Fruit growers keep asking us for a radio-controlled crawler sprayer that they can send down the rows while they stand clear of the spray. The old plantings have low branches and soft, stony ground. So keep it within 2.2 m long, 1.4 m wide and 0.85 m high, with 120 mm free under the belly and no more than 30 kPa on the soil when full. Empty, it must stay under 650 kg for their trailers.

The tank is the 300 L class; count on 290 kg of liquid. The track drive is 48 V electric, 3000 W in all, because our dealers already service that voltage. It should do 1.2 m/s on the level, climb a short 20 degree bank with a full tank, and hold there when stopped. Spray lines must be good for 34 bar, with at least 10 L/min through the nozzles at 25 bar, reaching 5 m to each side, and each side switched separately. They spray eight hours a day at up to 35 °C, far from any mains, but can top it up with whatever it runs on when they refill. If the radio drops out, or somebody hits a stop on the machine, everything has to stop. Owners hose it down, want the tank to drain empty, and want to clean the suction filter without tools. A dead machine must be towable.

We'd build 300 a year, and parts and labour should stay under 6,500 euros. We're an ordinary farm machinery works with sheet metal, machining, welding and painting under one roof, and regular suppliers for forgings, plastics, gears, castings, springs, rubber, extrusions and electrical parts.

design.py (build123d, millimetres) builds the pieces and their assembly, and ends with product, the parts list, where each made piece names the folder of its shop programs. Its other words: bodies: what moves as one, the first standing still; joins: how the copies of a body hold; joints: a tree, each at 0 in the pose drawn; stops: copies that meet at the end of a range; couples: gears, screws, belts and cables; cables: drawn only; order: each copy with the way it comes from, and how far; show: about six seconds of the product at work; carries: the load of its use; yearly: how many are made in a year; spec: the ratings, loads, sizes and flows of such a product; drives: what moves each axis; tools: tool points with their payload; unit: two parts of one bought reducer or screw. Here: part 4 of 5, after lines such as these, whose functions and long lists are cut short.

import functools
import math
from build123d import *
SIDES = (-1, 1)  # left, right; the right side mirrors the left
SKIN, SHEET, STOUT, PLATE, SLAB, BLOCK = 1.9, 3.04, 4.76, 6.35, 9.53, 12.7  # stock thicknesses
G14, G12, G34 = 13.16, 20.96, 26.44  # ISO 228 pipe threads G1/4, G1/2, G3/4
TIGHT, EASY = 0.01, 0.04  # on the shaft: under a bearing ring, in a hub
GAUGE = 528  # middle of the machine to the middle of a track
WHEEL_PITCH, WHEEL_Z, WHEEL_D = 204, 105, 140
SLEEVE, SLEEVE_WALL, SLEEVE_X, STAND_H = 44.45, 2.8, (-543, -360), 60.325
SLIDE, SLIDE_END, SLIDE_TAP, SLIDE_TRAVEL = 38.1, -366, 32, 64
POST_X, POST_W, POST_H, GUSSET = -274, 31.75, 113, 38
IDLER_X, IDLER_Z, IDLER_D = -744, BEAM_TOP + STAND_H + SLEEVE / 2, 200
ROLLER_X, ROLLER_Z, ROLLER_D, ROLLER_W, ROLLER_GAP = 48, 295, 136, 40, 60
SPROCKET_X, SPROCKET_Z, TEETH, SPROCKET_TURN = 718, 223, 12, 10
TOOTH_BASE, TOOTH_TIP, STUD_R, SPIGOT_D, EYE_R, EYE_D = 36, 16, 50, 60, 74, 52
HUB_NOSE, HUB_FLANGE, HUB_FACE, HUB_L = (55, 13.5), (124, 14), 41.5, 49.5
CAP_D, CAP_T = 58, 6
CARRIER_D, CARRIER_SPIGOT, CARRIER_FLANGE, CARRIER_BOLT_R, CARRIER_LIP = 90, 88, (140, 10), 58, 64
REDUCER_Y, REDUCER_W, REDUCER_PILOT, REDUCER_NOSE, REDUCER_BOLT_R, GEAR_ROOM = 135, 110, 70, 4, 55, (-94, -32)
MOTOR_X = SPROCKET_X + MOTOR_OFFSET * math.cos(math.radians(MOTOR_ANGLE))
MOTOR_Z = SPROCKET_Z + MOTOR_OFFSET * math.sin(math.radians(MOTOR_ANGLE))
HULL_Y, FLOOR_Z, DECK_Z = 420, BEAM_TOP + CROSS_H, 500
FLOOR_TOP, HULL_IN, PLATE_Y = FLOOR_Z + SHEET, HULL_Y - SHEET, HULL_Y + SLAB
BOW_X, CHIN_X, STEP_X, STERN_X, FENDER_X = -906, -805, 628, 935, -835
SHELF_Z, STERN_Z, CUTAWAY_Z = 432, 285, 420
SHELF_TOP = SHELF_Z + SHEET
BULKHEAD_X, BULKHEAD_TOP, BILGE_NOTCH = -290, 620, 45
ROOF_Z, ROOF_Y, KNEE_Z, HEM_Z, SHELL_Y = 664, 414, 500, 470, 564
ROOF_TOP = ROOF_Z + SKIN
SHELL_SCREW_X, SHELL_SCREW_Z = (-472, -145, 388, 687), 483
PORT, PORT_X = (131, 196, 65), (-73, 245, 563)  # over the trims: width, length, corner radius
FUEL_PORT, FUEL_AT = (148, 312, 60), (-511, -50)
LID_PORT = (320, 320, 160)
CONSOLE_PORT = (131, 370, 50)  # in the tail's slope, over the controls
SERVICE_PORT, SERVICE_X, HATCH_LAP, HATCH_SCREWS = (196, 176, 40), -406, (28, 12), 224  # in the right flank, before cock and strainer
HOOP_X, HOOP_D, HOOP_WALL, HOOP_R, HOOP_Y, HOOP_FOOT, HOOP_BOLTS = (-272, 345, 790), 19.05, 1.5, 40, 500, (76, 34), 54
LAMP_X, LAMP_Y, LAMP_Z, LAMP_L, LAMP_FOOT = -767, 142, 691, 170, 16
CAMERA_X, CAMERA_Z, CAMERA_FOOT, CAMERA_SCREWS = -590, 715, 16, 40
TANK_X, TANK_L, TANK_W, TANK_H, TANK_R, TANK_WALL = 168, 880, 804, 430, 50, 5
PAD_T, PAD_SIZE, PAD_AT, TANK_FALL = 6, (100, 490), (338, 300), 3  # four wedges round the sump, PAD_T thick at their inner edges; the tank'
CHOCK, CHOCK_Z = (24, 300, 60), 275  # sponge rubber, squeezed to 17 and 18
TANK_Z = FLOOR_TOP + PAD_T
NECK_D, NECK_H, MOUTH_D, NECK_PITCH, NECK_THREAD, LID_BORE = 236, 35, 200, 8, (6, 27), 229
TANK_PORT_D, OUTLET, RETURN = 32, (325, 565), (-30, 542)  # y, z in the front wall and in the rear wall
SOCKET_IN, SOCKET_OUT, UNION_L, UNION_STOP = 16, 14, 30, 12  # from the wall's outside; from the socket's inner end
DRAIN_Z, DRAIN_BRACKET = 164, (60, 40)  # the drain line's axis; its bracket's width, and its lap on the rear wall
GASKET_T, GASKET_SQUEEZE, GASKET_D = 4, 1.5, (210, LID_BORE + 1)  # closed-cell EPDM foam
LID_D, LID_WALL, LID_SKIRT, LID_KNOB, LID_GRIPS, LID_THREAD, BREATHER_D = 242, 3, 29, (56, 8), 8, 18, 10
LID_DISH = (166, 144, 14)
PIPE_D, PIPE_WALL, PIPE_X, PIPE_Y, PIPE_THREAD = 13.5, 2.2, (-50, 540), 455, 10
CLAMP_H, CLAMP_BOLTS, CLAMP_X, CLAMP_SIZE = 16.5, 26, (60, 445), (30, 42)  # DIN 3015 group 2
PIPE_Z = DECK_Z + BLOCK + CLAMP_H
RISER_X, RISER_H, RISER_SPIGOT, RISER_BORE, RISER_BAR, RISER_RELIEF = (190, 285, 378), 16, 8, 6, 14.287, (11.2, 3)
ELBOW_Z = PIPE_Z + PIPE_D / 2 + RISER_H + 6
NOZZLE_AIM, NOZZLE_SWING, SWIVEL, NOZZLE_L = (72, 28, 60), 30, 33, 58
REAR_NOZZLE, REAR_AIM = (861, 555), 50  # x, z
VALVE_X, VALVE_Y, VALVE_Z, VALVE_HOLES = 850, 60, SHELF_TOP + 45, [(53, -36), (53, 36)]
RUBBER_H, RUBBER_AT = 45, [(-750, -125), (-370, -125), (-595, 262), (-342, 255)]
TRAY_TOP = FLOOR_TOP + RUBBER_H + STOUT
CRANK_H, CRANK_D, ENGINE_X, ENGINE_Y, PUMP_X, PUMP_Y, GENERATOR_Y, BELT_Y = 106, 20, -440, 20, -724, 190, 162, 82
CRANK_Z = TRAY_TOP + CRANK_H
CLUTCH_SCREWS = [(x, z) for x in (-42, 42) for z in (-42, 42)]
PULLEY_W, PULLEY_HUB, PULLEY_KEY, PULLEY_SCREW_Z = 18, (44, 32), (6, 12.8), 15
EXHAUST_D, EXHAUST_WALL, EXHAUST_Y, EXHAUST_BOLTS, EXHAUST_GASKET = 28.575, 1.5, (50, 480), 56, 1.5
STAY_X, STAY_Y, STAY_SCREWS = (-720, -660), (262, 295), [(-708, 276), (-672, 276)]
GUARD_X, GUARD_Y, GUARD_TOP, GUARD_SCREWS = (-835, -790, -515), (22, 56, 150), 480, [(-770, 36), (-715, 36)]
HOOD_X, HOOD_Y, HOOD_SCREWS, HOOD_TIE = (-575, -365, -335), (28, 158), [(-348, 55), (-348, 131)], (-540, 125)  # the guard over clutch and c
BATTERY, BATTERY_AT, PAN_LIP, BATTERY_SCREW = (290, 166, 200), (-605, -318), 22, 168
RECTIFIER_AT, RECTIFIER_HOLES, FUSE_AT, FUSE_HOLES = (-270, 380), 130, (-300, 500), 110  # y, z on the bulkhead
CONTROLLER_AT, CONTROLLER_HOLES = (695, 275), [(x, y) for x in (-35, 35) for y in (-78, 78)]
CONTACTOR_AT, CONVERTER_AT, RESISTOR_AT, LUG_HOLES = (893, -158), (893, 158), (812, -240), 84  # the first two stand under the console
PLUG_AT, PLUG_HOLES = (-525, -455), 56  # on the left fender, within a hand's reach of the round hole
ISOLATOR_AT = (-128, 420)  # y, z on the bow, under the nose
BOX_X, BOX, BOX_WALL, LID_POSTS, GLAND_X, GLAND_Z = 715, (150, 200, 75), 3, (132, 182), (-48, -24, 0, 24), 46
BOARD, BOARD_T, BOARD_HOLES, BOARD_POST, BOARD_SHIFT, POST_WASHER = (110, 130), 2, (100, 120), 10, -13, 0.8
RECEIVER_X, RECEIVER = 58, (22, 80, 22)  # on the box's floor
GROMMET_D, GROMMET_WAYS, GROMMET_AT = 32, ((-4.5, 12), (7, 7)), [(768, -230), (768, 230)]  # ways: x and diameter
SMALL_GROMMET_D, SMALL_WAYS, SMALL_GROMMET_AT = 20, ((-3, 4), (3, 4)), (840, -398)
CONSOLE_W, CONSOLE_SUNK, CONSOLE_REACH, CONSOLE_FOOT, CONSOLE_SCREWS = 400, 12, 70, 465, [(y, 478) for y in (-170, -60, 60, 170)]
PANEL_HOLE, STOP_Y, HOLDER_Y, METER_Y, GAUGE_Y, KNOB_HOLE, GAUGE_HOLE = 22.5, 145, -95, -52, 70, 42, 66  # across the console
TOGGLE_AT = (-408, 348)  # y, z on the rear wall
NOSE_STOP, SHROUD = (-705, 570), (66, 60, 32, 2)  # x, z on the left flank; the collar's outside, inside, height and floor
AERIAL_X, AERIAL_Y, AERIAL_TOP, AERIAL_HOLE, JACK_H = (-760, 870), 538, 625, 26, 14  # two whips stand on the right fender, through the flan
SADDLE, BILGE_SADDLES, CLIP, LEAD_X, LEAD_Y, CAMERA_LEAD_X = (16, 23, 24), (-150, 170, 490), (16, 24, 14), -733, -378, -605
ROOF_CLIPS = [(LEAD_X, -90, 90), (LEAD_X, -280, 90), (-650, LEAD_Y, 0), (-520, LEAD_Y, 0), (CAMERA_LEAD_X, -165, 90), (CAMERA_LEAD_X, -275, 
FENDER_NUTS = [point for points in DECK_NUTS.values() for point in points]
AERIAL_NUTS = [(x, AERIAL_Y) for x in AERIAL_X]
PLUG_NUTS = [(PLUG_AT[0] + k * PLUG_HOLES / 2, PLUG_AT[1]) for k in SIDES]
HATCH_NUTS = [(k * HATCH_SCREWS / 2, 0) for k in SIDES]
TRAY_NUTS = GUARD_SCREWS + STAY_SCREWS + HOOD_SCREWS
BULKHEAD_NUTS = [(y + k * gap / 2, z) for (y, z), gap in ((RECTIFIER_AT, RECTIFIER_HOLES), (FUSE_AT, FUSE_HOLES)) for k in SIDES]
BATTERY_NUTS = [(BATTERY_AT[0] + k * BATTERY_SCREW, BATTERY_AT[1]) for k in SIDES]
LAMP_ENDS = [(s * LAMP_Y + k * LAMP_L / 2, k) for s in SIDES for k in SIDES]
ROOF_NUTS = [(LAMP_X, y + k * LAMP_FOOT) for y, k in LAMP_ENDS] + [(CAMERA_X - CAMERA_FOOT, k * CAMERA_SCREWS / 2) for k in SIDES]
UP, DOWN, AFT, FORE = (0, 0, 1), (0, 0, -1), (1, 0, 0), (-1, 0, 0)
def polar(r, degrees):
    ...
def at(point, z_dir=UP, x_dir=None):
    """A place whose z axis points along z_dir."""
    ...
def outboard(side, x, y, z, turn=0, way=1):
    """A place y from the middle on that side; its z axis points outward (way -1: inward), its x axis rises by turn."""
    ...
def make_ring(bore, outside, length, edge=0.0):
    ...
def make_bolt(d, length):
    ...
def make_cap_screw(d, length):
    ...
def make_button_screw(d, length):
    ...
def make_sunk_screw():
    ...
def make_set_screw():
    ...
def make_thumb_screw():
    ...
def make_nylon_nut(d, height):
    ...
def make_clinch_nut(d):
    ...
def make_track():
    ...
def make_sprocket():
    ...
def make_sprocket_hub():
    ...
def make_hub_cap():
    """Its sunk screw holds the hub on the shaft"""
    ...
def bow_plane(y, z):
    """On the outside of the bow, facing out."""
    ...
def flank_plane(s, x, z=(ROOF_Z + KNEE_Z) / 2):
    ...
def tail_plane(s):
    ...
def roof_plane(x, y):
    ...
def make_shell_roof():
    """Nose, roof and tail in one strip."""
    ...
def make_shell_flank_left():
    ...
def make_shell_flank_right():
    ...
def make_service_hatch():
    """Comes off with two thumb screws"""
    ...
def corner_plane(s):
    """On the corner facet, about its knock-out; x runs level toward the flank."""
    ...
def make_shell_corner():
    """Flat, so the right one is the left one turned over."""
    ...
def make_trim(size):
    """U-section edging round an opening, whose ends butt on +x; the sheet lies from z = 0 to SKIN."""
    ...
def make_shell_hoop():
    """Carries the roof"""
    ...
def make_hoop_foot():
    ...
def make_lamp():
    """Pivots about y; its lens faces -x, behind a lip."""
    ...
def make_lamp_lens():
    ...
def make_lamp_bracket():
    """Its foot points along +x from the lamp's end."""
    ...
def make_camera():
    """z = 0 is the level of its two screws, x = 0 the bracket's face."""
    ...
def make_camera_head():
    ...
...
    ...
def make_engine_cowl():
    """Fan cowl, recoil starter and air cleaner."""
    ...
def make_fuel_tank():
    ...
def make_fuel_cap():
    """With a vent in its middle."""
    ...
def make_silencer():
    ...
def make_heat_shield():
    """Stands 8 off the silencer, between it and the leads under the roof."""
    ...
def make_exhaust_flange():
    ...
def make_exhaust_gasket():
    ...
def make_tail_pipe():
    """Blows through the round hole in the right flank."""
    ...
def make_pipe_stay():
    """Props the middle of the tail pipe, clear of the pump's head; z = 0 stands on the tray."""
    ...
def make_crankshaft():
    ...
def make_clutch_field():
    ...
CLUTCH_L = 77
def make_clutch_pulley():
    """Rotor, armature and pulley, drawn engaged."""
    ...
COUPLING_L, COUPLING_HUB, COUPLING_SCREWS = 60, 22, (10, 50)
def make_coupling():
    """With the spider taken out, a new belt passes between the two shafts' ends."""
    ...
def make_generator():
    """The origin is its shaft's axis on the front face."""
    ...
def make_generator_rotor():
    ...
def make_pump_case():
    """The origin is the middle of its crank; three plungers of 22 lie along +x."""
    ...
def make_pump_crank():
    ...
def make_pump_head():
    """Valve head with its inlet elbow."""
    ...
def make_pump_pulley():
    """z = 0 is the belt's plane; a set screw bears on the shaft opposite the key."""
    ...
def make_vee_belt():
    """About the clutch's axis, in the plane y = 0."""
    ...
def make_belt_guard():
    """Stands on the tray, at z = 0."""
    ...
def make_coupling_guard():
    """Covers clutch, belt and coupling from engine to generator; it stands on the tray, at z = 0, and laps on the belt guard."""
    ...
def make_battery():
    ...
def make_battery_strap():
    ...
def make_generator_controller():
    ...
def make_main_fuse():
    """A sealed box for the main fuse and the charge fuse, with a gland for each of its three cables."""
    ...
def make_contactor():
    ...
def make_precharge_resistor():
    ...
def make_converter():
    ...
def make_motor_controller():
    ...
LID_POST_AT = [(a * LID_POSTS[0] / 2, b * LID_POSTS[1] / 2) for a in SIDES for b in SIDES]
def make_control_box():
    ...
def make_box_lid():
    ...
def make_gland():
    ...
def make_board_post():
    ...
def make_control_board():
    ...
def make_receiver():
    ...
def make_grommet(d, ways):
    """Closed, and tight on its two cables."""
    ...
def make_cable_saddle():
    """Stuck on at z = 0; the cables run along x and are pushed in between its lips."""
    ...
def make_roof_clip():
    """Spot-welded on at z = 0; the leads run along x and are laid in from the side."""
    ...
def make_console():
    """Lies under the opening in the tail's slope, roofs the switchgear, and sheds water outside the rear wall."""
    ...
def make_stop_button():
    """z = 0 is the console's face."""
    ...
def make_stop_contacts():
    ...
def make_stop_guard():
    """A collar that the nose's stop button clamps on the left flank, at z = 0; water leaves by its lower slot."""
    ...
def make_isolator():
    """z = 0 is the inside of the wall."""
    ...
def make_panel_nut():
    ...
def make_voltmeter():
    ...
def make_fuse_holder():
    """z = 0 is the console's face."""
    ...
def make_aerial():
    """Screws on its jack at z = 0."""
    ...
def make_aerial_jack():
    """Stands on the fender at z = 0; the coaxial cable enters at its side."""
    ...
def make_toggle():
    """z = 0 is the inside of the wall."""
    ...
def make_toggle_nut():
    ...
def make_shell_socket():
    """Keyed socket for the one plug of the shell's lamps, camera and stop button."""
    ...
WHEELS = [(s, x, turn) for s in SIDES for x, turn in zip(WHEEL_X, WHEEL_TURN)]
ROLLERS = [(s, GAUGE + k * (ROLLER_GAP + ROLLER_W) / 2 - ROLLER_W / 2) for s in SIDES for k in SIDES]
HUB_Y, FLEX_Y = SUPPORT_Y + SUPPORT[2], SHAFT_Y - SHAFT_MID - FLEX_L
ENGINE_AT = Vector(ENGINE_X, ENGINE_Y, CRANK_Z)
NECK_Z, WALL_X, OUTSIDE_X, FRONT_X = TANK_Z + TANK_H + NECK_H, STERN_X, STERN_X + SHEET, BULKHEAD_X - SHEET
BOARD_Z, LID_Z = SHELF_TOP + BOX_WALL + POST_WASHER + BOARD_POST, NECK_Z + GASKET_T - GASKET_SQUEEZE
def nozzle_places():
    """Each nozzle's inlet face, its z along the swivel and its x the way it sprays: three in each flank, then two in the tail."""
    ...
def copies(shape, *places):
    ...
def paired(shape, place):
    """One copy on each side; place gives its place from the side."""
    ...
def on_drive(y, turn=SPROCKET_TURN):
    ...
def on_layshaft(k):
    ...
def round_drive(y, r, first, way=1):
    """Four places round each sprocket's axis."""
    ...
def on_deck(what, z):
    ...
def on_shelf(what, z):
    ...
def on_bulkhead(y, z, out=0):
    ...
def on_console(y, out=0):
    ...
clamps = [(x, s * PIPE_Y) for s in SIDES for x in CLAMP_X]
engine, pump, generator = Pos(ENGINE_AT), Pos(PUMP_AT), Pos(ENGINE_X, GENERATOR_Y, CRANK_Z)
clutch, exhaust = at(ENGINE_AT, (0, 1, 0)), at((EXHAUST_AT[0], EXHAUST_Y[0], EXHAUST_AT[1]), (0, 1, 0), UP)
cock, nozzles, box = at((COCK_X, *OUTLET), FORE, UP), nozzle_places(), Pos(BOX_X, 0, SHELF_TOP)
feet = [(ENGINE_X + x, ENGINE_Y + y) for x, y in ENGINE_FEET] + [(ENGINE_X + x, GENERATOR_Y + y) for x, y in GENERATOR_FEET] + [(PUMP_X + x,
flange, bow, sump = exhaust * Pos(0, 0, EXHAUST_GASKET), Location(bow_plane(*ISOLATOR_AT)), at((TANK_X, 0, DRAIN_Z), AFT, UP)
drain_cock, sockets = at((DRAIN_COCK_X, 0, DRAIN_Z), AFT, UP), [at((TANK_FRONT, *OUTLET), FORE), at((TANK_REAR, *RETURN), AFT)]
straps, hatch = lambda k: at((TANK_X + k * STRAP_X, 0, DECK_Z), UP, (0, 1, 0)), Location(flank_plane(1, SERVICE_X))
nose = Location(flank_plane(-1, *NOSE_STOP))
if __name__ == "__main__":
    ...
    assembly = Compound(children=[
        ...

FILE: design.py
        *copies(make_cap_screw(10, 20), *round_drive(PLATE_Y + CARRIER_FLANGE[1], CARRIER_BOLT_R, 45)),  # Carrier screw
        *paired(make_sprocket_hub(), on_drive(HUB_Y)),  # Sprocket hub
        *paired(make_sprocket(), on_drive(HUB_Y + HUB_FACE)),  # Sprocket
        *copies(make_bolt(12, 55), *round_drive(HUB_Y + HUB_FACE - HUB_FLANGE[1], STUD_R, SPROCKET_TURN, -1)),  # Sprocket bolt
        *copies(make_nylon_nut(12, 14.4), *round_drive(HUB_Y + HUB_FACE + BLOCK, STUD_R, SPROCKET_TURN)),  # Sprocket nut
        *paired(make_hub_cap(), on_drive(HUB_Y + HUB_L)),  # Hub cap
        *paired(make_sunk_screw(), on_drive(HUB_Y + HUB_L + CAP_T)),  # Hub screw
        *paired(make_track(), lambda s: Pos(0, s * GAUGE, 0)),  # Track
        Pos(0, 0, TRAY_TOP) * make_engine_tray(),  # Engine tray-1
        *copies(make_clinch_nut(6), *[at((x, y, TRAY_TOP - STOUT), DOWN) for x, y in TRAY_NUTS]),  # Tray nut
        *copies(make_rubber_mount(), *[Pos(x, y, FLOOR_TOP) for x, y in RUBBER_AT]),  # Engine mount
        *copies(make_nylon_nut(10, 11.4), *[Pos(x, y, TRAY_TOP) for x, y in RUBBER_AT], *[at((x, y, FLOOR_Z), DOWN) for x, y in RUBBER_AT]),  # Mount nut
        engine * make_engine(),  # Engine-1
        engine * make_crankshaft(),  # Crankshaft-1
        engine * make_engine_cowl(),  # Engine cowl-1
        engine * make_fuel_tank(),  # Fuel tank-1
        Pos(*FUEL_AT, CRANK_Z + 242) * make_fuel_cap(),  # Fuel cap-1
        engine * make_silencer(),  # Silencer-1
        engine * make_heat_shield(),  # Heat shield-1
        exhaust * make_exhaust_gasket(),  # Exhaust gasket-1
        flange * make_exhaust_flange(),  # Exhaust flange-1
        flange * Pos(0, 0, 1) * make_tail_pipe(),  # Tail pipe-1
        *paired(make_cap_screw(8, 16), lambda k: flange * Pos(k * EXHAUST_BOLTS / 2, 0, STOUT)),  # Exhaust screw
        Pos(0, 0, TRAY_TOP) * make_pipe_stay(),  # Pipe stay-1
        *copies(make_cap_screw(6, 12), *[Pos(x, y, TRAY_TOP + SHEET) for x, y in STAY_SCREWS]),  # Stay screw
        clutch * make_clutch_field(),  # Clutch field-1
        clutch * make_clutch_pulley(),  # Clutch pulley-1
        *copies(make_cap_screw(6, 16), *[clutch * Pos(x, y, 5) for x, y in CLUTCH_SCREWS]),  # Clutch screw
        clutch * Pos(0, 0, CLUTCH_L) * make_coupling(),  # Coupling-1
        *copies(make_set_screw(), *[clutch * at((-(CRANK_D - EASY) / 2 - 12, 0, CLUTCH_L + z), FORE) for z in COUPLING_SCREWS]),  # Coupling screw
        generator * make_generator(),  # Generator-1
        generator * make_generator_rotor(),  # Generator rotor-1
        pump * make_pump_case(),  # Pump case-1
        pump * make_pump_crank(),  # Pump crank-1
        pump * make_pump_head(),  # Pump head-1
        *copies(make_ring(8.4, 16, 1.6), *[at((x, y, TRAY_TOP - STOUT), DOWN) for x, y in feet]),  # Foot washer
        *copies(make_bolt(8, 20), *[at((x, y, TRAY_TOP - STOUT - 1.6), DOWN) for x, y in feet]),  # Foot bolt
        at((PUMP_X, BELT_Y, CRANK_Z), (0, 1, 0)) * make_pump_pulley(),  # Pump pulley-1
        at((PUMP_X - (CRANK_D - EASY) / 2 - 12, BELT_Y + PULLEY_SCREW_Z, CRANK_Z), FORE) * make_set_screw(),  # Pulley screw-1
        Pos(ENGINE_X, BELT_Y, CRANK_Z) * make_vee_belt(),  # V-belt-1
        Pos(0, 0, TRAY_TOP) * make_belt_guard(),  # Belt guard-1
        at((*HOOD_TIE, GUARD_TOP), DOWN) * make_clinch_nut(6),  # Guard nut-1
        Pos(0, 0, TRAY_TOP) * make_coupling_guard(),  # Coupling guard-1
        *copies(make_cap_screw(6, 12), *[Pos(x, y, TRAY_TOP + SKIN) for x, y in GUARD_SCREWS + HOOD_SCREWS], Pos(*HOOD_TIE, GUARD_TOP + 2 * SKIN)),  # Guard screw
        Pos(*BATTERY_AT, FLOOR_TOP + SHEET) * make_battery(),  # Battery-1
        Pos(*BATTERY_AT, FLOOR_TOP) * make_battery_strap(),  # Battery strap-1
        *copies(make_cap_screw(6, 12), *[Pos(x, y, FLOOR_TOP + SHEET) for x, y in BATTERY_NUTS]),  # Battery screw
        on_bulkhead(*RECTIFIER_AT) * make_generator_controller(),  # Generator controller-1
        on_bulkhead(*FUSE_AT) * make_main_fuse(),  # Main fuse-1
        *copies(make_cap_screw(5, 8), *[on_bulkhead(y, z, 3) for y, z in BULKHEAD_NUTS]),  # Bulkhead screw
        at((*PLUG_AT, DECK_Z), UP, (0, 1, 0)) * make_shell_socket(),  # Shell socket-1
        *copies(make_cap_screw(5, 10), *[Pos(x, y, DECK_Z + 3) for x, y in PLUG_NUTS]),  # Socket screw
        *paired(make_motor_controller(), lambda s: Pos(CONTROLLER_AT[0], s * CONTROLLER_AT[1], SHELF_TOP)),  # Motor controller
        Pos(*CONTACTOR_AT, SHELF_TOP) * make_contactor(),  # Contactor-1
        Pos(*RESISTOR_AT, SHELF_TOP) * make_precharge_resistor(),  # Pre-charge resistor-1
        Pos(*CONVERTER_AT, SHELF_TOP) * make_converter(),  # Converter-1
        *copies(make_cap_screw(5, 10), *on_shelf("controller", 4), *on_shelf("lug", 3), *on_shelf("valve", 3)),  # Shelf screw
        box * make_control_box(),  # Control box-1
        *copies(make_ring(4.3, 9, POST_WASHER), *on_shelf("box", BOX_WALL)),  # Sealing washer
        *copies(make_board_post(), *on_shelf("box", BOX_WALL + POST_WASHER)),  # Board post
        Pos(BOX_X + BOARD_SHIFT, 0, BOARD_Z) * make_control_board(),  # Control board-1
        *copies(make_button_screw(4, 8), *on_shelf("box", BOARD_Z + BOARD_T - SHELF_TOP)),  # Board screw
        box * Pos(RECEIVER_X, 0, BOX_WALL) * make_receiver(),  # Receiver-1
        *copies(make_gland(), *[outboard(s, BOX_X + x, BOX[1] / 2, SHELF_TOP + GLAND_Z) for s in SIDES for x in GLAND_X]),  # Gland
        box * Pos(0, 0, BOX[2]) * make_box_lid(),  # Box lid-1
        *copies(make_cap_screw(4, 16), *[box * Pos(x, y, BOX[2] + 5) for x, y in LID_POST_AT]),  # Box screw
        *copies(make_grommet(GROMMET_D, GROMMET_WAYS), *[Pos(x, y, SHELF_Z) for x, y in GROMMET_AT]),  # Grommet
        Pos(*SMALL_GROMMET_AT, SHELF_Z) * make_grommet(SMALL_GROMMET_D, SMALL_WAYS),  # Small grommet-1
        *copies(make_cable_saddle(), *[Pos(x, SADDLE[1] / 2 - HULL_IN, FLOOR_TOP) for x in BILGE_SADDLES]),  # Cable saddle
        Location() * make_console(),  # Console-1
        *copies(make_cap_screw(6, 12), *[at((OUTSIDE_X + SHEET, y, z), AFT) for y, z in CONSOLE_SCREWS]),  # Console screw
        *copies(make_stop_button(), *[on_console(s * STOP_Y) for s in SIDES], nose * Pos(0, 0, SKIN + SHROUD[3])),  # Stop button
        *copies(make_stop_contacts(), *[on_console(s * STOP_Y, -SHEET) for s in SIDES], nose),  # Stop contacts
        nose * Pos(0, 0, SKIN) * make_stop_guard(),  # Stop guard-1
        bow * Pos(0, 0, -SHEET) * make_isolator(),  # Isolator-1
        on_console(METER_Y) * make_voltmeter(),  # Voltmeter-1
        on_console(HOLDER_Y) * make_fuse_holder(),  # Control fuse-1
        *copies(make_panel_nut(), bow, *[on_console(y, -SHEET - 5) for y in (METER_Y, HOLDER_Y)]),  # Panel nut
        *copies(make_aerial_jack(), *[Pos(x, y, DECK_Z) for x, y in AERIAL_NUTS]),  # Aerial jack
        *copies(make_aerial(), *[Pos(x, y, DECK_Z + JACK_H) for x, y in AERIAL_NUTS]),  # Aerial
        at((WALL_X, *TOGGLE_AT), AFT) * make_toggle(),  # Toggle switch-1
        at((OUTSIDE_X, *TOGGLE_AT), AFT) * make_toggle_nut(),  # Toggle nut-1
        *copies(make_tank_pad(), *[Pos(TANK_X, 0, FLOOR_TOP) * Rot(0, 0, 90 * k) * Pos(PAD_AT[k % 2], 0) for k in range(4)]),  # Tank pad
        *copies(make_tank_chock(), Pos(BULKHEAD_X, 0, CHOCK_Z), at((STEP_X - SHEET, 0, CHOCK_Z), UP, FORE)),  # Tank chock
        Pos(TANK_X, 0, TANK_Z) * make_tank(),  # Tank-1
        *copies(make_tank_socket(), *sockets),  # Tank socket
        *copies(make_pipe_union(), *[place * at((0, 0, -SOCKET_IN), DOWN) for place in sockets]),  # Pipe union
        Location() * make_pickup(),  # Pick-up-1
        Location() * make_agitator_pipe(),  # Agitator pipe-1
        at(agitator_corners()[-1], FORE) * make_agitator_jet(),  # Agitator jet-1
        sump * make_drain_elbow(),  # Drain elbow-1
        Pos(TANK_X, 0, NECK_Z - NECK_H) * make_neck_ring(),  # Neck ring-1
        Pos(TANK_X, 0, NECK_Z) * make_filling_basket(),  # Filling basket-1
        Pos(TANK_X, 0, NECK_Z - GASKET_SQUEEZE) * make_lid_gasket(),  # Lid gasket-1
        Pos(TANK_X, 0, LID_Z) * make_tank_lid(),  # Tank lid-1
        Pos(TANK_X, 0, LID_Z + LID_WALL - LID_DISH[2] + LID_KNOB[1]) * make_lid_breather(),  # Lid breather-1
        *paired(make_tank_strap(), straps),  # Tank strap
        *paired(make_strap_liner(), straps),  # Strap liner
        *copies(make_cap_screw(6, 12), *on_deck("strap", SHEET)),  # Strap screw
        *copies(make_tank_cock(), cock, drain_cock),  # Tank cock
        *copies(make_cock_ball(), cock * Pos(0, 0, 34), drain_cock * Pos(0, 0, 34) * Rot(90, 0, 0)),  # Cock ball
        cock * Pos(0, 0, COCK_L) * make_strainer(),  # Strainer-1
        cock * at((0, BOWL_SEAT, COCK_L + STRAINER_L / 2), (0, 1, 0)) * make_strainer_bowl(),  # Strainer bowl-1
        at((DRAIN_COCK_X, 0, DRAIN_Z), FORE) * make_drain_barb(),  # Drain barb-1
        at((WALL_X, 0, DRAIN_Z), AFT) * make_drain_spout(),  # Drain spout-1
        Location() * make_drain_hose(),  # Drain hose-1
        Location() * make_suction_hose(),  # Suction hose-1
        *copies(make_hose_clip(), cock * Pos(0, 0, COCK_L + STRAINER_L + 6), at(PUMP_AT + Vector(INLET_PORT) - Vector(22, 0, 0), FORE, UP),
                sump * Pos(0, 0, ELBOW_REACH + 6), at((DRAIN_COCK_X - BARB_NUT - 6, 0, DRAIN_Z), FORE, UP)),  # Hose clip
        at((RETURN_X, *RETURN), AFT) * make_hose_tail(G34),  # Return tail-1
        *copies(make_hose_tail(G12), at(PUMP_AT + Vector(OUTLET_PORT), (0, 1, 0)), at(TEE_AT + BYPASS_PORT, FORE), outboard(1, VALVE_X - TEE_REACH, VALVE_Y - VALVE_HALF, VALVE_Z),
                *[outboard(s, VALVE_X, VALVE_Y + VALVE_HALF, VALVE_Z) for s in SIDES]),  # Pressure tail
        *paired(make_hose_tail(G14), lambda s: outboard(s, REAR_NOZZLE[0], REAR_BRACKET_Y + SHEET, REAR_NOZZLE[1])),  # Nozzle tail
        Location() * make_bypass_hose(),  # Bypass hose-1
        Location() * make_pressure_hose(),  # Pressure hose-1
        Location() * make_feed_hose(-1),  # Left feed hose-1
        Location() * make_feed_hose(1),  # Right feed hose-1
        Location() * make_rear_hose(-1),  # Left rear hose-1
        Location() * make_rear_hose(1),  # Right rear hose-1
        Pos(TEE_AT) * make_distributor(),  # Distributor-1
        at(TEE_AT + KNOB_SEAT, CONSOLE.z_dir) * make_regulator_knob(),  # Regulator knob-1
        at(TEE_AT + GAUGE_PORT, CONSOLE.z_dir) * make_pressure_gauge(),  # Pressure gauge-1
        *paired(make_spray_valve(), lambda s: Pos(VALVE_X, s * VALVE_Y, VALVE_Z)),  # Spray valve
        *paired(make_spray_ball(), lambda s: Pos(VALVE_X, s * VALVE_Y, VALVE_Z)),  # Valve ball
        *paired(make_manifold(), lambda s: at((PIPE_X[0], s * PIPE_Y, PIPE_Z), AFT, UP)),  # Manifold
        *copies(make_riser(), *[Pos(x, s * PIPE_Y, PIPE_Z + PIPE_D / 2) for s in SIDES for x in RISER_X]),  # Riser
        *paired(make_street_elbow(), lambda s: Pos(RISER_X[0], s * PIPE_Y, ELBOW_Z)),  # Street elbow
        *copies(make_hose_elbow(), *[Pos(x, s * PIPE_Y, ELBOW_Z) * Rot(0, 0, -s * turn) for s in SIDES for x, turn in zip(RISER_X[1:], (FEED_TURN, 0))]),  # Hose elbow
        *copies(make_clamp_stand(), *[Pos(x, y, DECK_Z) for x, y in clamps]),  # Clamp stand
        *copies(make_clamp_half(), *[at((x, y, PIPE_Z), way) for way in (DOWN, UP) for x, y in clamps]),  # Pipe clamp
        *copies(make_cap_screw(6, 55), *on_deck("clamp", BLOCK + 2 * CLAMP_H)),  # Clamp screw
        *copies(make_nozzle_swivel(), *nozzles),  # Nozzle swivel
        *copies(make_nozzle_head(), *[place * Pos(0, 0, SWIVEL) for place in nozzles]),  # Nozzle head
        *copies(make_nozzle_cap(), *[place * at((NOZZLE_L - 12, 0, SWIVEL), AFT) for place in nozzles]),  # Nozzle cap
        *copies(make_shell_hoop(), *[Pos(x, 0, DECK_Z + STOUT) for x in HOOP_X]),  # Shell hoop
        *copies(make_hoop_foot(), *[Pos(x, s * HOOP_Y, DECK_Z) for x in HOOP_X for s in SIDES]),  # Hoop foot
        *copies(make_cap_screw(6, 12), *on_deck("hoop", STOUT)),  # Hoop screw
        Location() * make_shell_roof(),  # Shell roof-1
        Location() * make_shell_flank_left(),  # Left flank-1
        Location() * make_shell_flank_right(),  # Right flank-1
        *paired(make_shell_corner(), lambda s: Location(corner_plane(s)) * Pos(0, 0, -SKIN * (s > 0))),  # Shell corner

        *copies(make_trim(PORT), *[Location(flank_plane(s, x)) for s in SIDES for x in PORT_X], *[Location(tail_plane(s)) for s in SIDES]),  # Port trim
        Location(roof_plane(*FUEL_AT)) * make_trim(FUEL_PORT),  # Fuel trim-1
        Location(roof_plane(TANK_X, 0)) * make_trim(LID_PORT),  # Lid trim-1
        Location(tail_plane(0)) * make_trim(CONSOLE_PORT),  # Console trim-1
        *copies(make_clinch_nut(6), *[hatch * at((x, y, 0), DOWN) for x, y in HATCH_NUTS]),  # Hatch nut
        hatch * Pos(0, 0, SKIN) * make_service_hatch(),  # Service hatch-1
        *copies(make_thumb_screw(), *[hatch * Pos(x, y, 2 * SKIN) for x, y in HATCH_NUTS]),  # Hatch screw
        *copies(make_roof_clip(), *[at((x, y, ROOF_Z), DOWN, (*polar(1, turn), 0)) for x, y, turn in ROOF_CLIPS]),  # Roof clip
        *copies(make_clinch_nut(6), *[at((x, y, ROOF_Z), DOWN) for x, y in ROOF_NUTS]),  # Roof nut
        *copies(make_lamp_bracket(), *[at((LAMP_X, y, ROOF_TOP), UP, (0, k, 0)) for y, k in LAMP_ENDS]),  # Lamp bracket
        Pos(CAMERA_X, 0, ROOF_TOP) * make_camera_bracket(),  # Camera bracket-1
        *copies(make_button_screw(6, 10), *[Pos(x, y, ROOF_TOP + (SKIN if x == LAMP_X else SHEET)) for x, y in ROOF_NUTS]),  # Roof screw
        *paired(make_lamp(), lambda s: Pos(LAMP_X, s * LAMP_Y, LAMP_Z)),  # Lamp
        *paired(make_lamp_lens(), lambda s: Pos(LAMP_X, s * LAMP_Y, LAMP_Z)),  # Lamp lens
        *copies(make_button_screw(6, 10), *[at((LAMP_X, y + k * SKIN, LAMP_Z), (0, k, 0)) for y, k in LAMP_ENDS]),  # Lamp screw
        Pos(CAMERA_X, 0, CAMERA_Z) * make_camera(),  # Camera base-1
        Pos(CAMERA_X, 0, CAMERA_Z) * make_camera_head(),  # Camera-1
        *paired(make_button_screw(4, 12), lambda k: at((CAMERA_X + SHEET, k * CAMERA_SCREWS / 2, CAMERA_Z), AFT)),  # Camera screw
        *copies(make_button_screw(6, 10), *[outboard(s, x, SHELL_Y + SKIN, SHELL_SCREW_Z) for s in SIDES for x in SHELL_SCREW_X]),  # Shell screw
    ])


# ---------------------------------------------------------------- product
GREEN, GREY, IRON, ZINC, RED = "#2fc257 paint", "#2c3435 paint", "#1e2524 paint", "zinc steel", "#d9433f plastic"
S235, S355, DC01, C45, A2 = "mild steel S235", "structural steel S355", "steel DC01", "steel C45", "stainless steel 304"
PITCH = {4: 0.7, 6: 1, 8: 1.25, 10: 1.5, 12: 0.75, 16: 2, 20: 2.5, 22: 1, BOWL_THREAD: 2, G14: 1.337, G12: 1.814, G34: 1.814, NECK_D: NECK_PITCH}
NAMES, NUT_TURNS, SPRAY_BAR = {-1: "left", 1: "right"}, SLIDE_TRAVEL / PITCH[20] * 360, 34
MOTOR = "brushless brake motor 48 V 1.5 kW 3000 r/min with Hall sensors, brake of 8 N m and hand release"
REDUCER = "three-stage helical gear reducer 36:1, capped hollow output 35, 450 N m"
ENGINE = "petrol engine 212 cm3 5 kW at 3600 r/min with long keyed shaft, automatic choke, recoil starter, heat shield, ignition relay and oil switch"
# The engine is governed at 3400 r/min, and the pump's 18.25 cm3 at 1190 give 20.6 L/min. The eight nozzles take 12 at 25 bar and 14 at 34;
# the rest drives the jet, which stirs 33 to 43 L/min. The pump asks 4.3 N m of the crank; the generator 9.6, or 6.9 at the 40 A that it keeps to while the clutch is in.
PUMP, REGULATOR_UNIT = "three-plunger pump 22 x 16, 21 L/min 34 bar at 1200 r/min", "brass distributor G1/2 with pressure regulating and relief valve 40 bar 40 L/min and gauge port"
NOZZLE = "brass swivel spray nozzle G1/4, disc 1.0, with anti-drip valve, friction O-rings and swirl core for 1.5 L/min at 25 bar"
CLUTCH, GENERATOR = "electromagnetic clutch 12 V 36 W 25 N m with SPZ 63 pulley", "permanent-magnet starter-generator 48 V 3 kW"
VALVE, COCK = "brass ball valve G1/2 40 bar with self-closing two-wire gear motor actuator 12 V 4 W", "brass ball valve G3/4 with lever and friction seats"
LAMP, CAMERA = "LED work lamp 12 V 18 W IP67 with silicone lead", "video camera with transmitter 12 V 3 W IP67 with silicone lead"
DRIVE_TORQUE, DRIVE_PEAK = 158, 340
# Screws without a self-locking nut go in with thread locker, pipe threads with sealant, all ball bearings are sealed (2RS), and the hangers are packed with grease
STANDARD = {
    "ISO4017 M10x16": ["Hull bolt"], "ISO4762 M12x35": ["Hanger screw"], "ISO4017 M20x260": ["Tension bolt"], "ISO4035 M20": ["Jam nut"],
    "ISO4032 M20": ["Adjusting nut", "Lock nut"], "ISO7089 M16": ["Idler washer"], "ISO4017 M16x30": ["Idler bolt"], "ISO4762 M8x20": ["Roller screw"],
    "ISO4762 M10x25": ["Reducer screw"], "ISO4762 M8x25": ["Motor screw"], "ISO4762 M10x20": ["Carrier screw"], "ISO4017 M12x55": ["Sprocket bolt"], "ISO7040 M12": ["Sprocket nut"],
    "ISO10642 M8x20": ["Hub screw"], "ISO7040 M10": ["Mount nut"], "ISO4762 M8x16": ["Exhaust screw"], "ISO4762 M6x16": ["Clutch screw"], "ISO4017 M8x20": ["Foot bolt"],
    "ISO7089 M8": ["Foot washer"], "ISO4026 M8x12": ["Pulley screw", "Coupling screw", "Gear coupling screw"], "ISO4762 M5x8": ["Bulkhead screw"], "ISO4762 M5x10": ["Shelf screw", "Socket screw"],
    "ISO4762 M6x12": ["Guard screw", "Stay screw", "Battery screw", "Strap screw", "Hoop screw", "Skid screw", "Console screw"], "ISO7380 M4x8": ["Board screw"], "ISO7380 M4x12": ["Camera screw"],
    "ISO4762 M4x16": ["Box screw"], "ISO4762 M6x55": ["Clamp screw"], "ISO7380 M6x10": ["Roof screw", "Lamp screw", "Shell screw"], "NYLON M4": ["Sealing washer"],
    "CLINCH M6": ["Roof nut", "Floor nut", "Fender nut", "Lip nut", "Wall nut", "Tray nut", "Guard nut", "Aerial nut", "Hatch nut"], "CLINCH M5": ["Shelf nut", "Bulkhead nut", "Socket nut"], "CLINCH M4": ["Box nut"],
    "GLAND M16": ["Gland"],  # those with two cables have a two-hole insert
}
COATED = {**dict.fromkeys(("Tension bolt", "Jam nut", "Adjusting nut", "Lock nut", "Idler washer", "Idler bolt", "Hub screw"), IRON),
          **dict.fromkeys(("Sprocket bolt", "Sprocket nut", "Roof screw", "Lamp screw", "Shell screw", "Camera screw", "Board screw"), ZINC)}


def made(name, material, finish, **more):
    return {name: {"folder": name.lower().replace(" ", "_").replace("-", "_"), "material": material, "finish": finish, **more}}


def bought(name, what, finish=None, material=None, grams=None, *threads, **more):
    given = {"bought": what, "finish": finish, "material": material, "grams": grams, "threads": list(threads), **more}
    return {name: {key: value for key, value in given.items() if value}}


def male(d, start, end):
    """A thread between two points, or two heights on the z axis."""
    start, end = [(0, 0, p) if isinstance(p, (int, float)) else p for p in (start, end)]
    return {"male": True, "d": d, "pitch": PITCH[d], "from": list(start), "to": list(end)}


def female(d, start, end):
    return {**male(d, start, end), "male": False}


def feet_threads(points):
    return [female(8, (x, y, -CRANK_H), (x, y, 19 - CRANK_H)) for x, y in points]


def c(name, *numbers):
    """The copies of that name with these numbers."""
    return [f"{name}-{k}" for n in numbers for k in (n if isinstance(n, range) else [n])]


def upto(last, first=1):
    return range(first, last + 1)


def ones(number, *names):
    return [f"{name}-{number}" for name in names]


def join(how, one, *others):
    return [[one, other, how] for other in others]


def hinge(name, point, axis, on="frame", **more):
    return {"name": name, "type": "hinge", "on": on, "moves": name, "at": list(point), "axis": list(axis), **more}


def put(what, way=None, travel=None, **more):
    return {"put": [what] if isinstance(what, str) else what, **({"from": list(way), "travel": travel} if way else {}), **more}


def group(name, steps, way=None, travel=None, **more):
    """Built aside, then put in."""
    return [{"group": name, "steps": steps}, put("@" + name, way, travel, **more)]


def sides():
    """Each side's sign, the number of its copy in a pair, its name, and the way outward."""
    return [(s, n, NAMES[s], (0, s, 0)) for n, s in enumerate(SIDES, 1)]


def rings(name, *numbers):
    return c(f"{name} bearing inner", *numbers) + c(f"{name} bearing outer", *numbers)


def wheel_ends_of(k):
    """The numbers of the two wheels on axle k."""
    first = k if k <= 6 else k + 6
    return first, first + 6


def floor_nuts():
    return c("Floor nut", 1, 2) + c("Shelf nut", upto(18)) + c("Box nut", upto(4))


def side_nuts(n):
    """The clinch nuts of one hull side: in its fender, and in its lip."""
    count = len(FENDER_NUTS)
    return c("Fender nut", upto(count * n, count * (n - 1) + 1)) + c(("Socket nut", "Aerial nut")[n - 1], 1, 2), c("Lip nut", upto(4 * n, 4 * n - 3))


def undercarriage_steps():
    steps = [put(c("Track beam", 1, 2)), put(c("Cross member", 1, 2, 3), UP, 40), put(c("Mount pad", upto(4)), UP, 20), put(c("Sleeve stand", 1, 2), UP, 80),
             put(c("Guide sleeve", 1, 2), UP, 60), put(c("Thrust post", 1, 2), UP, 130), put(c("Post sleeve", 1, 2), AFT, 40), put(c("Gusset", upto(4)), UP, 130),
             put("Sump guard-1", DOWN, 40)]
    hull = [put("Hull floor-1"), put(floor_nuts(), DOWN, 10), put(c("Reducer plate", 1, 2), DOWN, 300), put(c("Tow eye", 1, 2), (-1, 0, -1), 40),
            *group("rear wall", [put("Rear wall-1"), put(c("Wall nut", upto(10)), FORE, 10), put("Drain bracket-1", FORE, 10)], AFT, 30), put(c("Nozzle bracket", 1, 2), UP, 150), put("Battery pan-1", UP, 300)]
    for s, n, name, out in sides():
        fender, lip = side_nuts(n)
        hull += group(f"{name} hull side", [put(f"{name.title()} hull side-1"), put(fender, DOWN, 10), put(lip, (0, -s, 0), 10)], out, 30)
        hull += [put(what, path=[[0, 40 * s, 0], [0, 0, -350]]) for what in (ones(n, "Drive plate", "Roller boss") + c("Hull bracket", 2 * n - 1, 2 * n), c("Roller doubler", n))]
    hull += [put(c("Shelf gusset", 1, 2), UP, 100)] + group("bulkhead", [put("Bulkhead-1"), put(c("Bulkhead nut", upto(4)), AFT, 10)], UP, 420)
    return steps + group("hull", hull, UP, 200) + [put(c("Hull bolt", upto(8)), UP, 20)]


def running_gear_steps():
    steps = []
    for k, (s, _, _) in enumerate(WHEELS, 1):  # on the bench press, where each cup and cone is pushed by its own ring
        out, inward = (0, s, 0), (0, -s, 0)
        steps += group(f"hanger {k}", [put(c("Wheel hanger", k)), put(c("Hanger circlip", k), inward, 30), put(c("Hanger circlip", k + 12), out, 30),
                                       put(rings("Wheel", k), inward, 30), put(c("Wheel axle", k), out, 130), put(c("Wheel shim", k), out, 100), put(rings("Wheel", k + 12), out, 100),
                                       put(c("Wheel seal", k), inward, 80), put(c("Wheel seal", k + 12), out, 80)], DOWN, 40)
    steps += [put(c("Hanger screw", upto(24)), DOWN, 60)]
    for s, n, name, out in sides():
        six, inward = upto(6 * n, 6 * n - 5), (0, -s, 0)
        for end, way in enumerate((out, inward)):
            steps += [put(c(piece, *[wheel_ends_of(k)[end] for k in six]), way, 80) for piece in ("Road wheel", "Wide washer", "Cap nut")]
        steps += group(f"{name} tension bolt", [put(c("Tension bolt", n)), put(c("Lock nut", n + 2), FORE, 200), put(c("Lock nut", n), FORE, 200)], AFT, 160)
        steps += [put(c("Adjusting nut", n), FORE, 290), put(c("Jam nut", n), FORE, 210)]
        idler = [put(c("Idler", n)), put(rings("Idler", n), out, 60), put(c("Idler axle", n), out, 70), put(rings("Idler", n + 2), out, 40), put(c("Idler circlip", n), out, 20),
                 put(c("Idler spacer", 2 * n - 1), out, 20), put(c("Idler spacer", 2 * n), inward, 20)]
        fork = [put(c("Slide bar", n)), put(c("Fork bridge", n), FORE, 20), put(c("Fork arm", 2 * n - 1, 2 * n), FORE, 20), *group(f"{name} idler", idler, FORE, 140)]
        fork += [put(c(piece, k), way, 40) for k, way in ((2 * n - 1, out), (2 * n, inward)) for piece in ("Idler washer", "Idler bolt")]
        # The fork is welded 0.5 wide, and its two bolts draw it in on the spacers
        steps += group(f"{name} fork", fork, FORE, 200) + [put(c("Roller axle", n), out, 40)]
        for k in (2 * n - 1, 2 * n):
            wheel = [put(c("Carrier wheel", k)), put(rings("Roller", 2 * k - 1), inward, 20), put(c("Short spacer", k), out, 40), put(rings("Roller", 2 * k), out, 20)]
            steps += group(f"carrier wheel {k}", wheel, out, 150) + [put(c("Long spacer", n), out, 110)] * (k % 2)
        steps += [put(c("Roller washer", n), out, 10), put(c("Roller screw", n), out, 30)]
    return steps


def drive_steps():
    steps = []
    for s, n, name, out in sides():
        four, inward = upto(4 * n, 4 * n - 3), (0, -s, 0)
        steps += [put(ones(n, "Reducer case", "Reducer output", "Reducer input", "First layshaft", "Second layshaft"), path=[[0, -6 * s, 0], [0, 0, -300]]), put(c("Reducer screw", four), out, 30),
                  put(ones(n, "Motor stator", "Motor rotor", "Hall sensor ring", "Motor brake", "Motor cowl"), path=[[0, 49 * s, 0], [0, 0, -260]]),
                  put(c("Motor screw", four), path=[[0, 250 * s, 0], [0, 0, -300]])]
        key_way = (polar(1, SPROCKET_TURN)[0], 0, polar(1, SPROCKET_TURN)[1])
        steps += group(f"{name} reducer shaft", [put(c("Reducer shaft", n)), put(c("Drive key", 2 * n + 3, 2 * n + 4), key_way, 15)], out, 420)
        steps += [put(c("Gear coupling", n), path=[[0, 83 * s, 0], [0, 0, -200]])]
        # On the bench, the bearings are pressed on the shaft by their inner rings; the carrier is warmed and drops over them
        carrier = [put(c("Drive shaft", n)), put(rings("Drive", n), out, 125), put(c("Bearing spacer", n), out, 110), put(rings("Drive", n + 2), out, 75), put(c("Bearing carrier", n), inward, 250),
                   put(c("Drive circlip", n), out, 60), put(c("Support washer", n), out, 60), put(c("Drive key", 2 * n), key_way, 15), put(c("Drive key", 2 * n - 1), path=[[6 * v for v in key_way], [0, 60 * s, 0]]),
                   put(c("Shaft seal", n), out, 50)]
        steps += group(f"{name} carrier", carrier, out, 190) + [put(c("Carrier screw", four), out, 30), put(c("Gear coupling screw", 2 * n - 1, 2 * n), [-v for v in key_way], 20)]
        hub = [put(c("Sprocket hub", n)), put(c("Sprocket", n), out, 20), put(c("Sprocket bolt", four), inward, 65), put(c("Sprocket nut", four), out, 35)]
        steps += group(f"{name} sprocket", hub, out, 60) + [put(c("Hub cap", n), out, 30), put(c("Hub screw", n), out, 30)]
    steps += [put(c("Skid plate", 1, 2), DOWN, 200), put(c("Skid screw", upto(6)), AFT, 20)]
    return steps + [put(c("Track", 1, 2), in_place="wound")]  # endless, and levered on with the idler drawn back


def power_steps():
    right = (0, 1, 0)
    engine = [put(ones(1, "Engine", "Crankshaft", "Engine cowl", "Fuel tank", "Fuel cap", "Silencer", "Heat shield")), put(ones(1, "Clutch field", "Clutch pulley"), right, 115),
              put(c("Clutch screw", upto(4)), right, 25), put("Coupling-1", right, 40), put(ones(1, "Generator", "Generator rotor"), right, 40),
              put(c("Coupling screw", 1, 2), FORE, 25)]
    pump = [put(ones(1, "Pump case", "Pump crank", "Pump head")), put("Pump pulley-1", (0, -1, 0), 45), put("Pulley screw-1", FORE, 20),
            put("Pressure tail-1", right, 20), put("Hose clip-2", FORE, 30)]
    unit = [put("Engine tray-1"), put(c("Tray nut", upto(6)), DOWN, 10), put(c("Engine mount", upto(4)), DOWN, 30), put(c("Mount nut", upto(4)), UP, 25), *group("engine", engine, UP, 50), *group("pump", pump, UP, 50),
            put(c("Foot washer", upto(12)), DOWN, 30), put(c("Foot bolt", upto(12)), DOWN, 30), put("V-belt-1", in_place="wound"),
            *group("belt guard", [put("Belt guard-1"), put("Guard nut-1", DOWN, 10)], path=[[0, 0, 2], [-330, 0, 0]]), put("Coupling guard-1", UP, 230), put(c("Guard screw", upto(5)), UP, 15),
            put("Exhaust gasket-1", right, 10), *group("exhaust", [put("Exhaust flange-1"), put("Tail pipe-1", right, 10), put("Pipe stay-1", right, 230)], right, 50),
            put(c("Exhaust screw", 1, 2), right, 25), put(c("Stay screw", 1, 2), UP, 15)]
    return [put(ones(1, "Generator controller", "Main fuse"), FORE, 30), put(c("Bulkhead screw", upto(4)), path=[[-70, 0, 0], [0, 0, 300]]), *group("power unit", unit, UP, 420), put(c("Mount nut", upto(8, 5)), DOWN, 25),
            put("Battery-1", UP, 300), put("Battery strap-1", UP, 300), put(c("Battery screw", 1, 2), UP, 15)]


def electric_steps():
    box = [put("Control box-1"), put(c("Gland", upto(4)), (0, -1, 0), 15), put(c("Gland", upto(8, 5)), (0, 1, 0), 15), put("Receiver-1", UP, 80)]
    valves = [put(ones(1, "Distributor", "Regulator knob")), put("Pressure tail-2", FORE, 20)]
    valves += [put(ones(n, "Spray valve", "Valve ball"), out, 20) for _, n, _, out in sides()]
    return [put(c("Grommet", 1, 2) + c("Cable saddle", 1, 2, 3) + c("Aerial jack", 1, 2) + ones(1, "Small grommet", "Shell socket"), UP, 15), put(c("Socket screw", 1, 2), UP, 15),
            put(c("Motor controller", 1, 2) + ones(1, "Contactor", "Pre-charge resistor", "Converter"), UP, 80), *group("control box", box, UP, 80),
            *group("valves", valves, UP, 80), put(c("Shelf screw", upto(18)), UP, 15), put(c("Sealing washer", upto(4)), UP, 85), put(c("Board post", upto(4)), UP, 85), put("Control board-1", UP, 70),
            put(c("Board screw", upto(4)), UP, 70), put("Box lid-1", UP, 20), put(c("Box screw", upto(4)), UP, 20)]


def panel_steps():
    out = bow_plane(*ISOLATOR_AT).z_dir
    return [put("Isolator-1", -out, 35), put("Panel nut-1", out, 35), put("Toggle switch-1", FORE, 35), put("Toggle nut-1", AFT, 35)]


def console_steps():
    out = CONSOLE.z_dir
    console = [put("Console-1"), put(c("Stop button", 1, 2) + ones(1, "Voltmeter", "Control fuse"), out, 45), put(c("Stop contacts", 1, 2) + c("Panel nut", 2, 3), -out, 40)]
    return [put("Pressure gauge-1", out, 15), *group("console", console, out, 80), put(c("Console screw", upto(4)), AFT, 20)]


def nozzle(k):
    return ones(k, "Nozzle swivel", "Nozzle head", "Nozzle cap")


def spray_steps():
    # Unions and pipes go in through the mouth
    to_middle = TANK_L / 2 - 40
    tank = [put("Tank-1"), put("Tank socket-1", FORE, 25), put("Tank socket-2", AFT, 25), put("Drain elbow-1", DOWN, 15), put("Hose clip-3", AFT, 30),
            put("Pipe union-1", path=[[to_middle, 0, 0], [0, -OUTLET[0], 0], [0, 0, 150]]), put("Pipe union-2", path=[[-to_middle, 0, 0], [0, 0, 150]]),
            *group("agitator", [put("Agitator pipe-1"), put("Agitator jet-1", FORE, 25)], path=[[-360, 0, 0], [0, -RETURN[0], 0], [0, 0, 200], [115, 0, 0], [0, 0, 260]]),
            put("Pick-up-1", path=[[25, 0, 0], [0, 0, 40], [350, -325, 0], [0, 0, 60], [-342, 325, 274], [0, 0, 120]]), put("Neck ring-1", UP, 10)]
    steps = [put(c("Tank pad", upto(4)), UP, 300), put("Tank chock-1", AFT, 20), put("Tank chock-2", FORE, 20), *group("tank", tank, UP, 500)]
    for k in (1, 2):
        steps += group(f"strap {k}", [put(c("Tank strap", k)), put(c("Strap liner", k), DOWN, 160)], UP, 180)
    steps += [put(c("Strap screw", upto(8)), UP, 15), put("Return tail-1", path=[[25, 0, 0], [0, 0, 120]]),
              *group("suction", [put(ones(1, "Tank cock", "Cock ball")), put("Strainer-1", FORE, 15), put("Hose clip-1", FORE, 30)], path=[[-25, 0, 0], [0, 0, 120]]),
              *group("drain", [put(ones(2, "Tank cock", "Cock ball")), put("Drain barb-1", FORE, 15), put("Hose clip-4", FORE, 30)], DOWN, 80), put("Drain spout-1", AFT, 25),
              put(c("Clamp stand", upto(4)), UP, 20), put(c("Pipe clamp", upto(4)), UP, 20), put("Pressure tail-3", (0, 1, 0), 20)]
    for s, n, name, out in sides():
        line = [put(c("Manifold", n)), put(c("Riser", upto(3 * n, 3 * n - 2)), UP, 10), put(c("Street elbow", n) + c("Hose elbow", 2 * n - 1, 2 * n), UP, 15),
                put(nozzle(3 * n - 2), FORE, 15), put(nozzle(3 * n - 1), AFT, 12), put(nozzle(3 * n), AFT, 15)]
        steps += group(f"{name} manifold", line, UP, 60) + [put(c("Pressure tail", n + 3) + c("Nozzle tail", n), out, 20), put(nozzle(6 + n), (0, -s, 0), 15)]
    hoses = ones(1, "Suction hose", "Drain hose", "Bypass hose", "Pressure hose", "Left feed hose", "Right feed hose", "Left rear hose", "Right rear hose")
    # The hoses are crimped to their swivelling ends on the bench, then laid in and screwed on
    return steps + [put(c("Pipe clamp", upto(8, 5)), UP, 20), put(c("Clamp screw", upto(8)), UP, 55), put(hoses, in_place="threaded")]


def shell_steps():
    steps = []
    for k in upto(3):
        steps += group(f"hoop {k}", [put(c("Shell hoop", k)), put(c("Hoop foot", 2 * k - 1, 2 * k), DOWN, 10)], UP, 180)
    off = flank_plane(1, SERVICE_X).z_dir
    shell = [put("Shell roof-1"), put(c("Roof nut", upto(6)), DOWN, 10), put("Left flank-1", (0, -1, 0), 30), *group("right flank", [put("Right flank-1"), put(c("Hatch nut", 1, 2), -off, 10)], (0, 1, 0), 30),
             put("Shell corner-1", (-1, -1, 1), 30), put("Shell corner-2", (-1, 1, 1), 30), put(c("Roof clip", upto(6)), DOWN, 10),
             put(c("Port trim", upto(8)) + ones(1, "Fuel trim", "Lid trim", "Console trim"), in_place="wound"),  # strips, pushed on round the edge
             put(c("Lamp bracket", upto(4)) + ["Camera bracket-1"], UP, 20), put(c("Roof screw", upto(6)), UP, 15), put(ones(1, "Camera base", "Camera"), FORE, 20), put(c("Camera screw", 1, 2), AFT, 15)]
    shell += [put(ones(n, "Lamp", "Lamp lens"), AFT, 40) for n in (1, 2)] + [put(c("Lamp screw", 1, 3), (0, -1, 0), 15), put(c("Lamp screw", 2, 4), (0, 1, 0), 15)]
    nose = flank_plane(-1, *NOSE_STOP).z_dir
    shell += [put("Stop guard-1", nose, 40), put("Stop button-3", nose, 45), put("Stop contacts-3", -nose, 45)]
    steps += [put(c("Hoop screw", upto(12)), UP, 15), *group("shell", shell, UP, 240)]
    steps += [put(c("Shell screw", upto(4 * n, 4 * n - 3)), out, 15) for _, n, _, out in sides()]
    steps += [put(c("Aerial", 1, 2), UP, 40), put("Strainer bowl-1", (0, 1, 0), 220), put("Service hatch-1", off, 20), put(c("Hatch screw", 1, 2), off, 15)]
    return steps + [put("Filling basket-1", UP, 160), *group("lid", [put("Tank lid-1"), put(ones(1, "Lid gasket", "Lid breather"), DOWN, 35)], UP, 40)]


def all_joins():
    joins = []
    for s, n, name, _ in sides():  # MAG welds unless another kind is named
        beam, side, post, flank = f"Track beam-{n}", f"{name.title()} hull side-1", f"Thrust post-{n}", f"{name.title()} flank-1"
        two = (2 * n - 1, 2 * n)
        joins += join("weld", beam, *c("Cross member", 1, 2, 3), f"Sleeve stand-{n}", post, *c("Gusset", *two)) + join("weld", post, *c("Gusset", *two))
        joins += join("weld", post, f"Post sleeve-{n}") + join("weld", f"Roller doubler-{n}", side, f"Roller boss-{n}") + join("press", side, *sum(side_nuts(n), []))
        joins += join("weld", f"Sleeve stand-{n}", f"Guide sleeve-{n}") + join("weld", "Cross member-1", f"Mount pad-{two[0]}") + join("weld", "Cross member-3", f"Mount pad-{two[1]}")
        joins += join("weld", side, "Hull floor-1", "Rear wall-1", "Bulkhead-1", f"Drive plate-{n}", f"Shelf gusset-{n}", f"Roller boss-{n}", *c("Hull bracket", *two))
        joins += join("weld", "Rear wall-1", *ones(n, "Drive plate", "Reducer plate", "Nozzle bracket")) + join("weld", "Hull floor-1", *ones(n, "Reducer plate", "Nozzle bracket", "Shelf gusset", "Tow eye"))
        joins += join("weld", f"Fork bridge-{n}", f"Slide bar-{n}", *c("Fork arm", *two))
        joins += join("weld", "Shell roof-1", flank, f"Shell corner-{n}") + join("weld", flank, f"Shell corner-{n}")  # TIG, ground flush
        joins += join("weld", f"Manifold-{n}", *c("Riser", upto(3 * n, 3 * n - 2)))  # TIG
        joins += join("press", f"Idler-{n}", *c("Idler bearing outer", n, n + 2)) + join("press", f"Idler axle-{n}", *c("Idler bearing inner", n, n + 2))
        joins += join("press", f"Drive shaft-{n}", *c("Drive bearing inner", n, n + 2)) + join("press", f"Bearing carrier-{n}", *c("Drive bearing outer", n, n + 2), f"Shaft seal-{n}")
        joins += join("snap", f"Idler circlip-{n}", f"Idler-{n}") + join("snap", f"Drive circlip-{n}", f"Bearing carrier-{n}")
        joins += join("clamp", flank, *c("Port trim", upto(3 * n, 3 * n - 2))) + join("clamp", "Shell roof-1", f"Port trim-{6 + n}")
        joins += join("crimp", f"{name.title()} feed hose-1", f"Hose elbow-{two[0]}", f"Pressure tail-{n + 3}") + join("crimp", f"{name.title()} rear hose-1", f"Hose elbow-{two[1]}", f"Nozzle tail-{n}")
    for k in upto(12):
        joins += join("press", f"Wheel axle-{k}", *c("Wheel bearing inner", k, k + 12)) + join("press", f"Wheel hanger-{k}", *c("Wheel bearing outer", k, k + 12), *c("Wheel seal", k, k + 12))
        joins += [[clip, f"Wheel hanger-{k}", "snap"] for clip in c("Hanger circlip", k, k + 12)]
    for k in upto(4):
        joins += join("press", f"Carrier wheel-{k}", *c("Roller bearing outer", 2 * k - 1, 2 * k))
    for k in upto(3):
        joins += join("weld", f"Shell hoop-{k}", *c("Hoop foot", 2 * k - 1, 2 * k))
    joins += join("weld", "Tank-1", *c("Tank socket", 1, 2), "Drain elbow-1")  # spin-welded
    joins += join("crimp", "Pick-up-1", "Pipe union-1") + join("crimp", "Agitator pipe-1", "Pipe union-2", "Agitator jet-1")  # by their olives
    joins += join("weld", "Sump guard-1", *c("Cross member", 2, 3)) + join("weld", "Rear wall-1", "Drain bracket-1") + join("weld", "Shell roof-1", *c("Roof clip", upto(6)))
    joins += [[grommet, "Hull floor-1", "snap"] for grommet in c("Grommet", 1, 2) + ["Small grommet-1"]] + [[*ones(k, "Tank strap", "Strap liner"), "glue"] for k in (1, 2)]
    joins += join("weld", "Hull floor-1", "Rear wall-1", "Bulkhead-1", "Battery pan-1")
    joins += join("weld", "Tail pipe-1", "Exhaust flange-1", "Pipe stay-1")  # TIG
    joins += join("press", "Hull floor-1", *floor_nuts()) + join("press", "Bulkhead-1", *c("Bulkhead nut", upto(4))) + join("press", "Engine tray-1", *c("Tray nut", upto(6)))
    joins += join("press", "Rear wall-1", *c("Wall nut", upto(10))) + join("press", "Belt guard-1", "Guard nut-1") + join("glue", "Bulkhead-1", "Tank chock-1") + join("snap", "Lid breather-1", "Tank lid-1")
    joins += join("glue", "Hull floor-1", *c("Tank pad", upto(4)), "Tank chock-2", *c("Cable saddle", 1, 2, 3)) + join("glue", "Control box-1", "Receiver-1")
    joins += join("weld", "Tank-1", "Neck ring-1") + join("rests", "Filling basket-1", "Neck ring-1")  # the neck is hot-plate welded
    joins += join("press", "Shell roof-1", *c("Roof nut", upto(6))) + join("clamp", "Shell roof-1", "Fuel trim-1", "Lid trim-1", "Console trim-1") + join("press", "Right flank-1", *c("Hatch nut", 1, 2))
    joins += join("clamp", "Drain hose-1", *c("Hose clip", 3, 4)) + join("press", "Drain hose-1", "Drain elbow-1", "Drain barb-1")
    joins += join("press", "Tank lid-1", "Lid gasket-1") + join("clamp", "Suction hose-1", *c("Hose clip", 1, 2)) + join("press", "Suction hose-1", "Strainer-1", "Pump head-1")
    return joins + join("crimp", "Pressure hose-1", *c("Pressure tail", 1, 3)) + join("crimp", "Bypass hose-1", "Pressure tail-2", "Return tail-1")


def all_bodies():
    bodies = {"frame": ["Hull floor-1"]}
    for s, n, name, _ in sides():
        two, four = (2 * n - 1, 2 * n), upto(4 * n, 4 * n - 3)
        bodies[f"{name} drive"] = (ones(n, "Drive shaft", "Reducer output", "Reducer shaft", "Gear coupling", "Bearing spacer", "Support washer", "Sprocket hub", "Sprocket", "Hub cap", "Hub screw")
                                   + c("Drive key", *two, 2 * n + 3, 2 * n + 4) + c("Gear coupling screw", *two)
                                   + c("Drive bearing inner", n, n + 2) + c("Sprocket bolt", four) + c("Sprocket nut", four))
        bodies[f"{name} rotor"] = ones(n, "Motor rotor", "Reducer input")
        bodies[f"{name} first layshaft"], bodies[f"{name} second layshaft"] = c("First layshaft", n), c("Second layshaft", n)
        # The lock nuts ride with the bolt here; run back along it, they give the idler 40 more travel for a worn track
        bodies[f"{name} tension"] = (ones(n, "Slide bar", "Fork bridge", "Tension bolt", "Jam nut", "Idler axle") + c("Lock nut", n, n + 2) + c("Idler bearing inner", n, n + 2)
                                     + [copy for piece in ("Fork arm", "Idler spacer", "Idler washer", "Idler bolt") for copy in c(piece, *two)])
        bodies[f"{name} adjuster"] = c("Adjusting nut", n)
        bodies[f"{name} idler"] = ones(n, "Idler", "Idler circlip") + c("Idler bearing outer", n, n + 2)
        bodies[f"{name} valve"] = c("Valve ball", n)
    for k in upto(12):
        bodies[f"road wheel {k}"] = ones(k, "Wheel axle", "Wheel shim") + c("Wheel bearing inner", k, k + 12) + [copy for piece in ("Road wheel", "Wide washer", "Cap nut") for copy in c(piece, *wheel_ends_of(k))]
    bodies.update({f"roller {k}": c("Carrier wheel", k) + c("Roller bearing outer", 2 * k - 1, 2 * k) for k in upto(4)})
    bodies.update({f"nozzle {k}": nozzle(k)[1:] for k in upto(8)})
    return {**bodies, "engine": ones(1, "Crankshaft", "Clutch pulley", "Coupling", "Generator rotor") + c("Coupling screw", 1, 2), "pump": ones(1, "Pump crank", "Pump pulley", "Pulley screw"),
            "tank cock": ["Cock ball-1"], "drain cock": ["Cock ball-2"], "lid": ones(1, "Tank lid", "Lid gasket", "Lid breather")}


def all_joints():
    # Set once and then screwed tight, the pump's slide and the lamps' tilt aren't listed; nor are the knobs of bought units
    across, joints = (0, -1, 0), []
    for s, n, name, _ in sides():
        y = s * GAUGE
        joints += [hinge(f"{name} drive", (SPROCKET_X, y, SPROCKET_Z), across), hinge(f"{name} rotor", (MOTOR_X, s * (REDUCER_Y + 80), MOTOR_Z), across),
                   hinge(f"{name} first layshaft", on_layshaft(0)(s).position, across), hinge(f"{name} second layshaft", on_layshaft(1)(s).position, across),
                   hinge(f"{name} tension", (SLEEVE_X[0], y, IDLER_Z), AFT, type="slide", range=[0, SLIDE_TRAVEL], after={f"{name} adjuster": NUT_TURNS},
                         holds_by=ones(n, "Adjusting nut", "Post sleeve")),
                   hinge(f"{name} adjuster", (POST_X, y, IDLER_Z), FORE, f"{name} tension", type="screw", pitch=PITCH[20], range=[0, NUT_TURNS]),
                   hinge(f"{name} idler", (IDLER_X, y, IDLER_Z), across, f"{name} tension"), hinge(f"{name} valve", (VALVE_X, s * VALVE_Y, VALVE_Z), AFT, range=[0, 90])]
    joints += [hinge(f"road wheel {k}", (x, s * GAUGE, WHEEL_Z), across) for k, (s, x, _) in enumerate(WHEELS, 1)]
    joints += [hinge(f"roller {k}", (ROLLER_X, s * (y + ROLLER_W / 2), ROLLER_Z), across) for k, (s, y) in enumerate(ROLLERS, 1)]
    joints += [hinge(f"nozzle {k}", (place * Pos(0, 0, SWIVEL)).position, Plane(place).z_dir, range=[-NOZZLE_SWING, NOZZLE_SWING], holds_by=nozzle(k)[:2]) for k, place in enumerate(nozzle_places(), 1)]
    return joints + [hinge("engine", ENGINE_AT, across), hinge("pump", PUMP_AT, across), hinge("tank cock", (COCK_X - 34, *OUTLET), DOWN, range=[0, 90], holds_by=ones(1, "Tank cock", "Cock ball")),
                     hinge("drain cock", (DRAIN_COCK_X + 34, 0, DRAIN_Z), UP, range=[0, 90], holds_by=ones(2, "Tank cock", "Cock ball")),
                     hinge("lid", (TANK_X, 0, NECK_Z), UP, type="screw", range=[0, 900], pitch=NECK_PITCH, comes_out=True)]
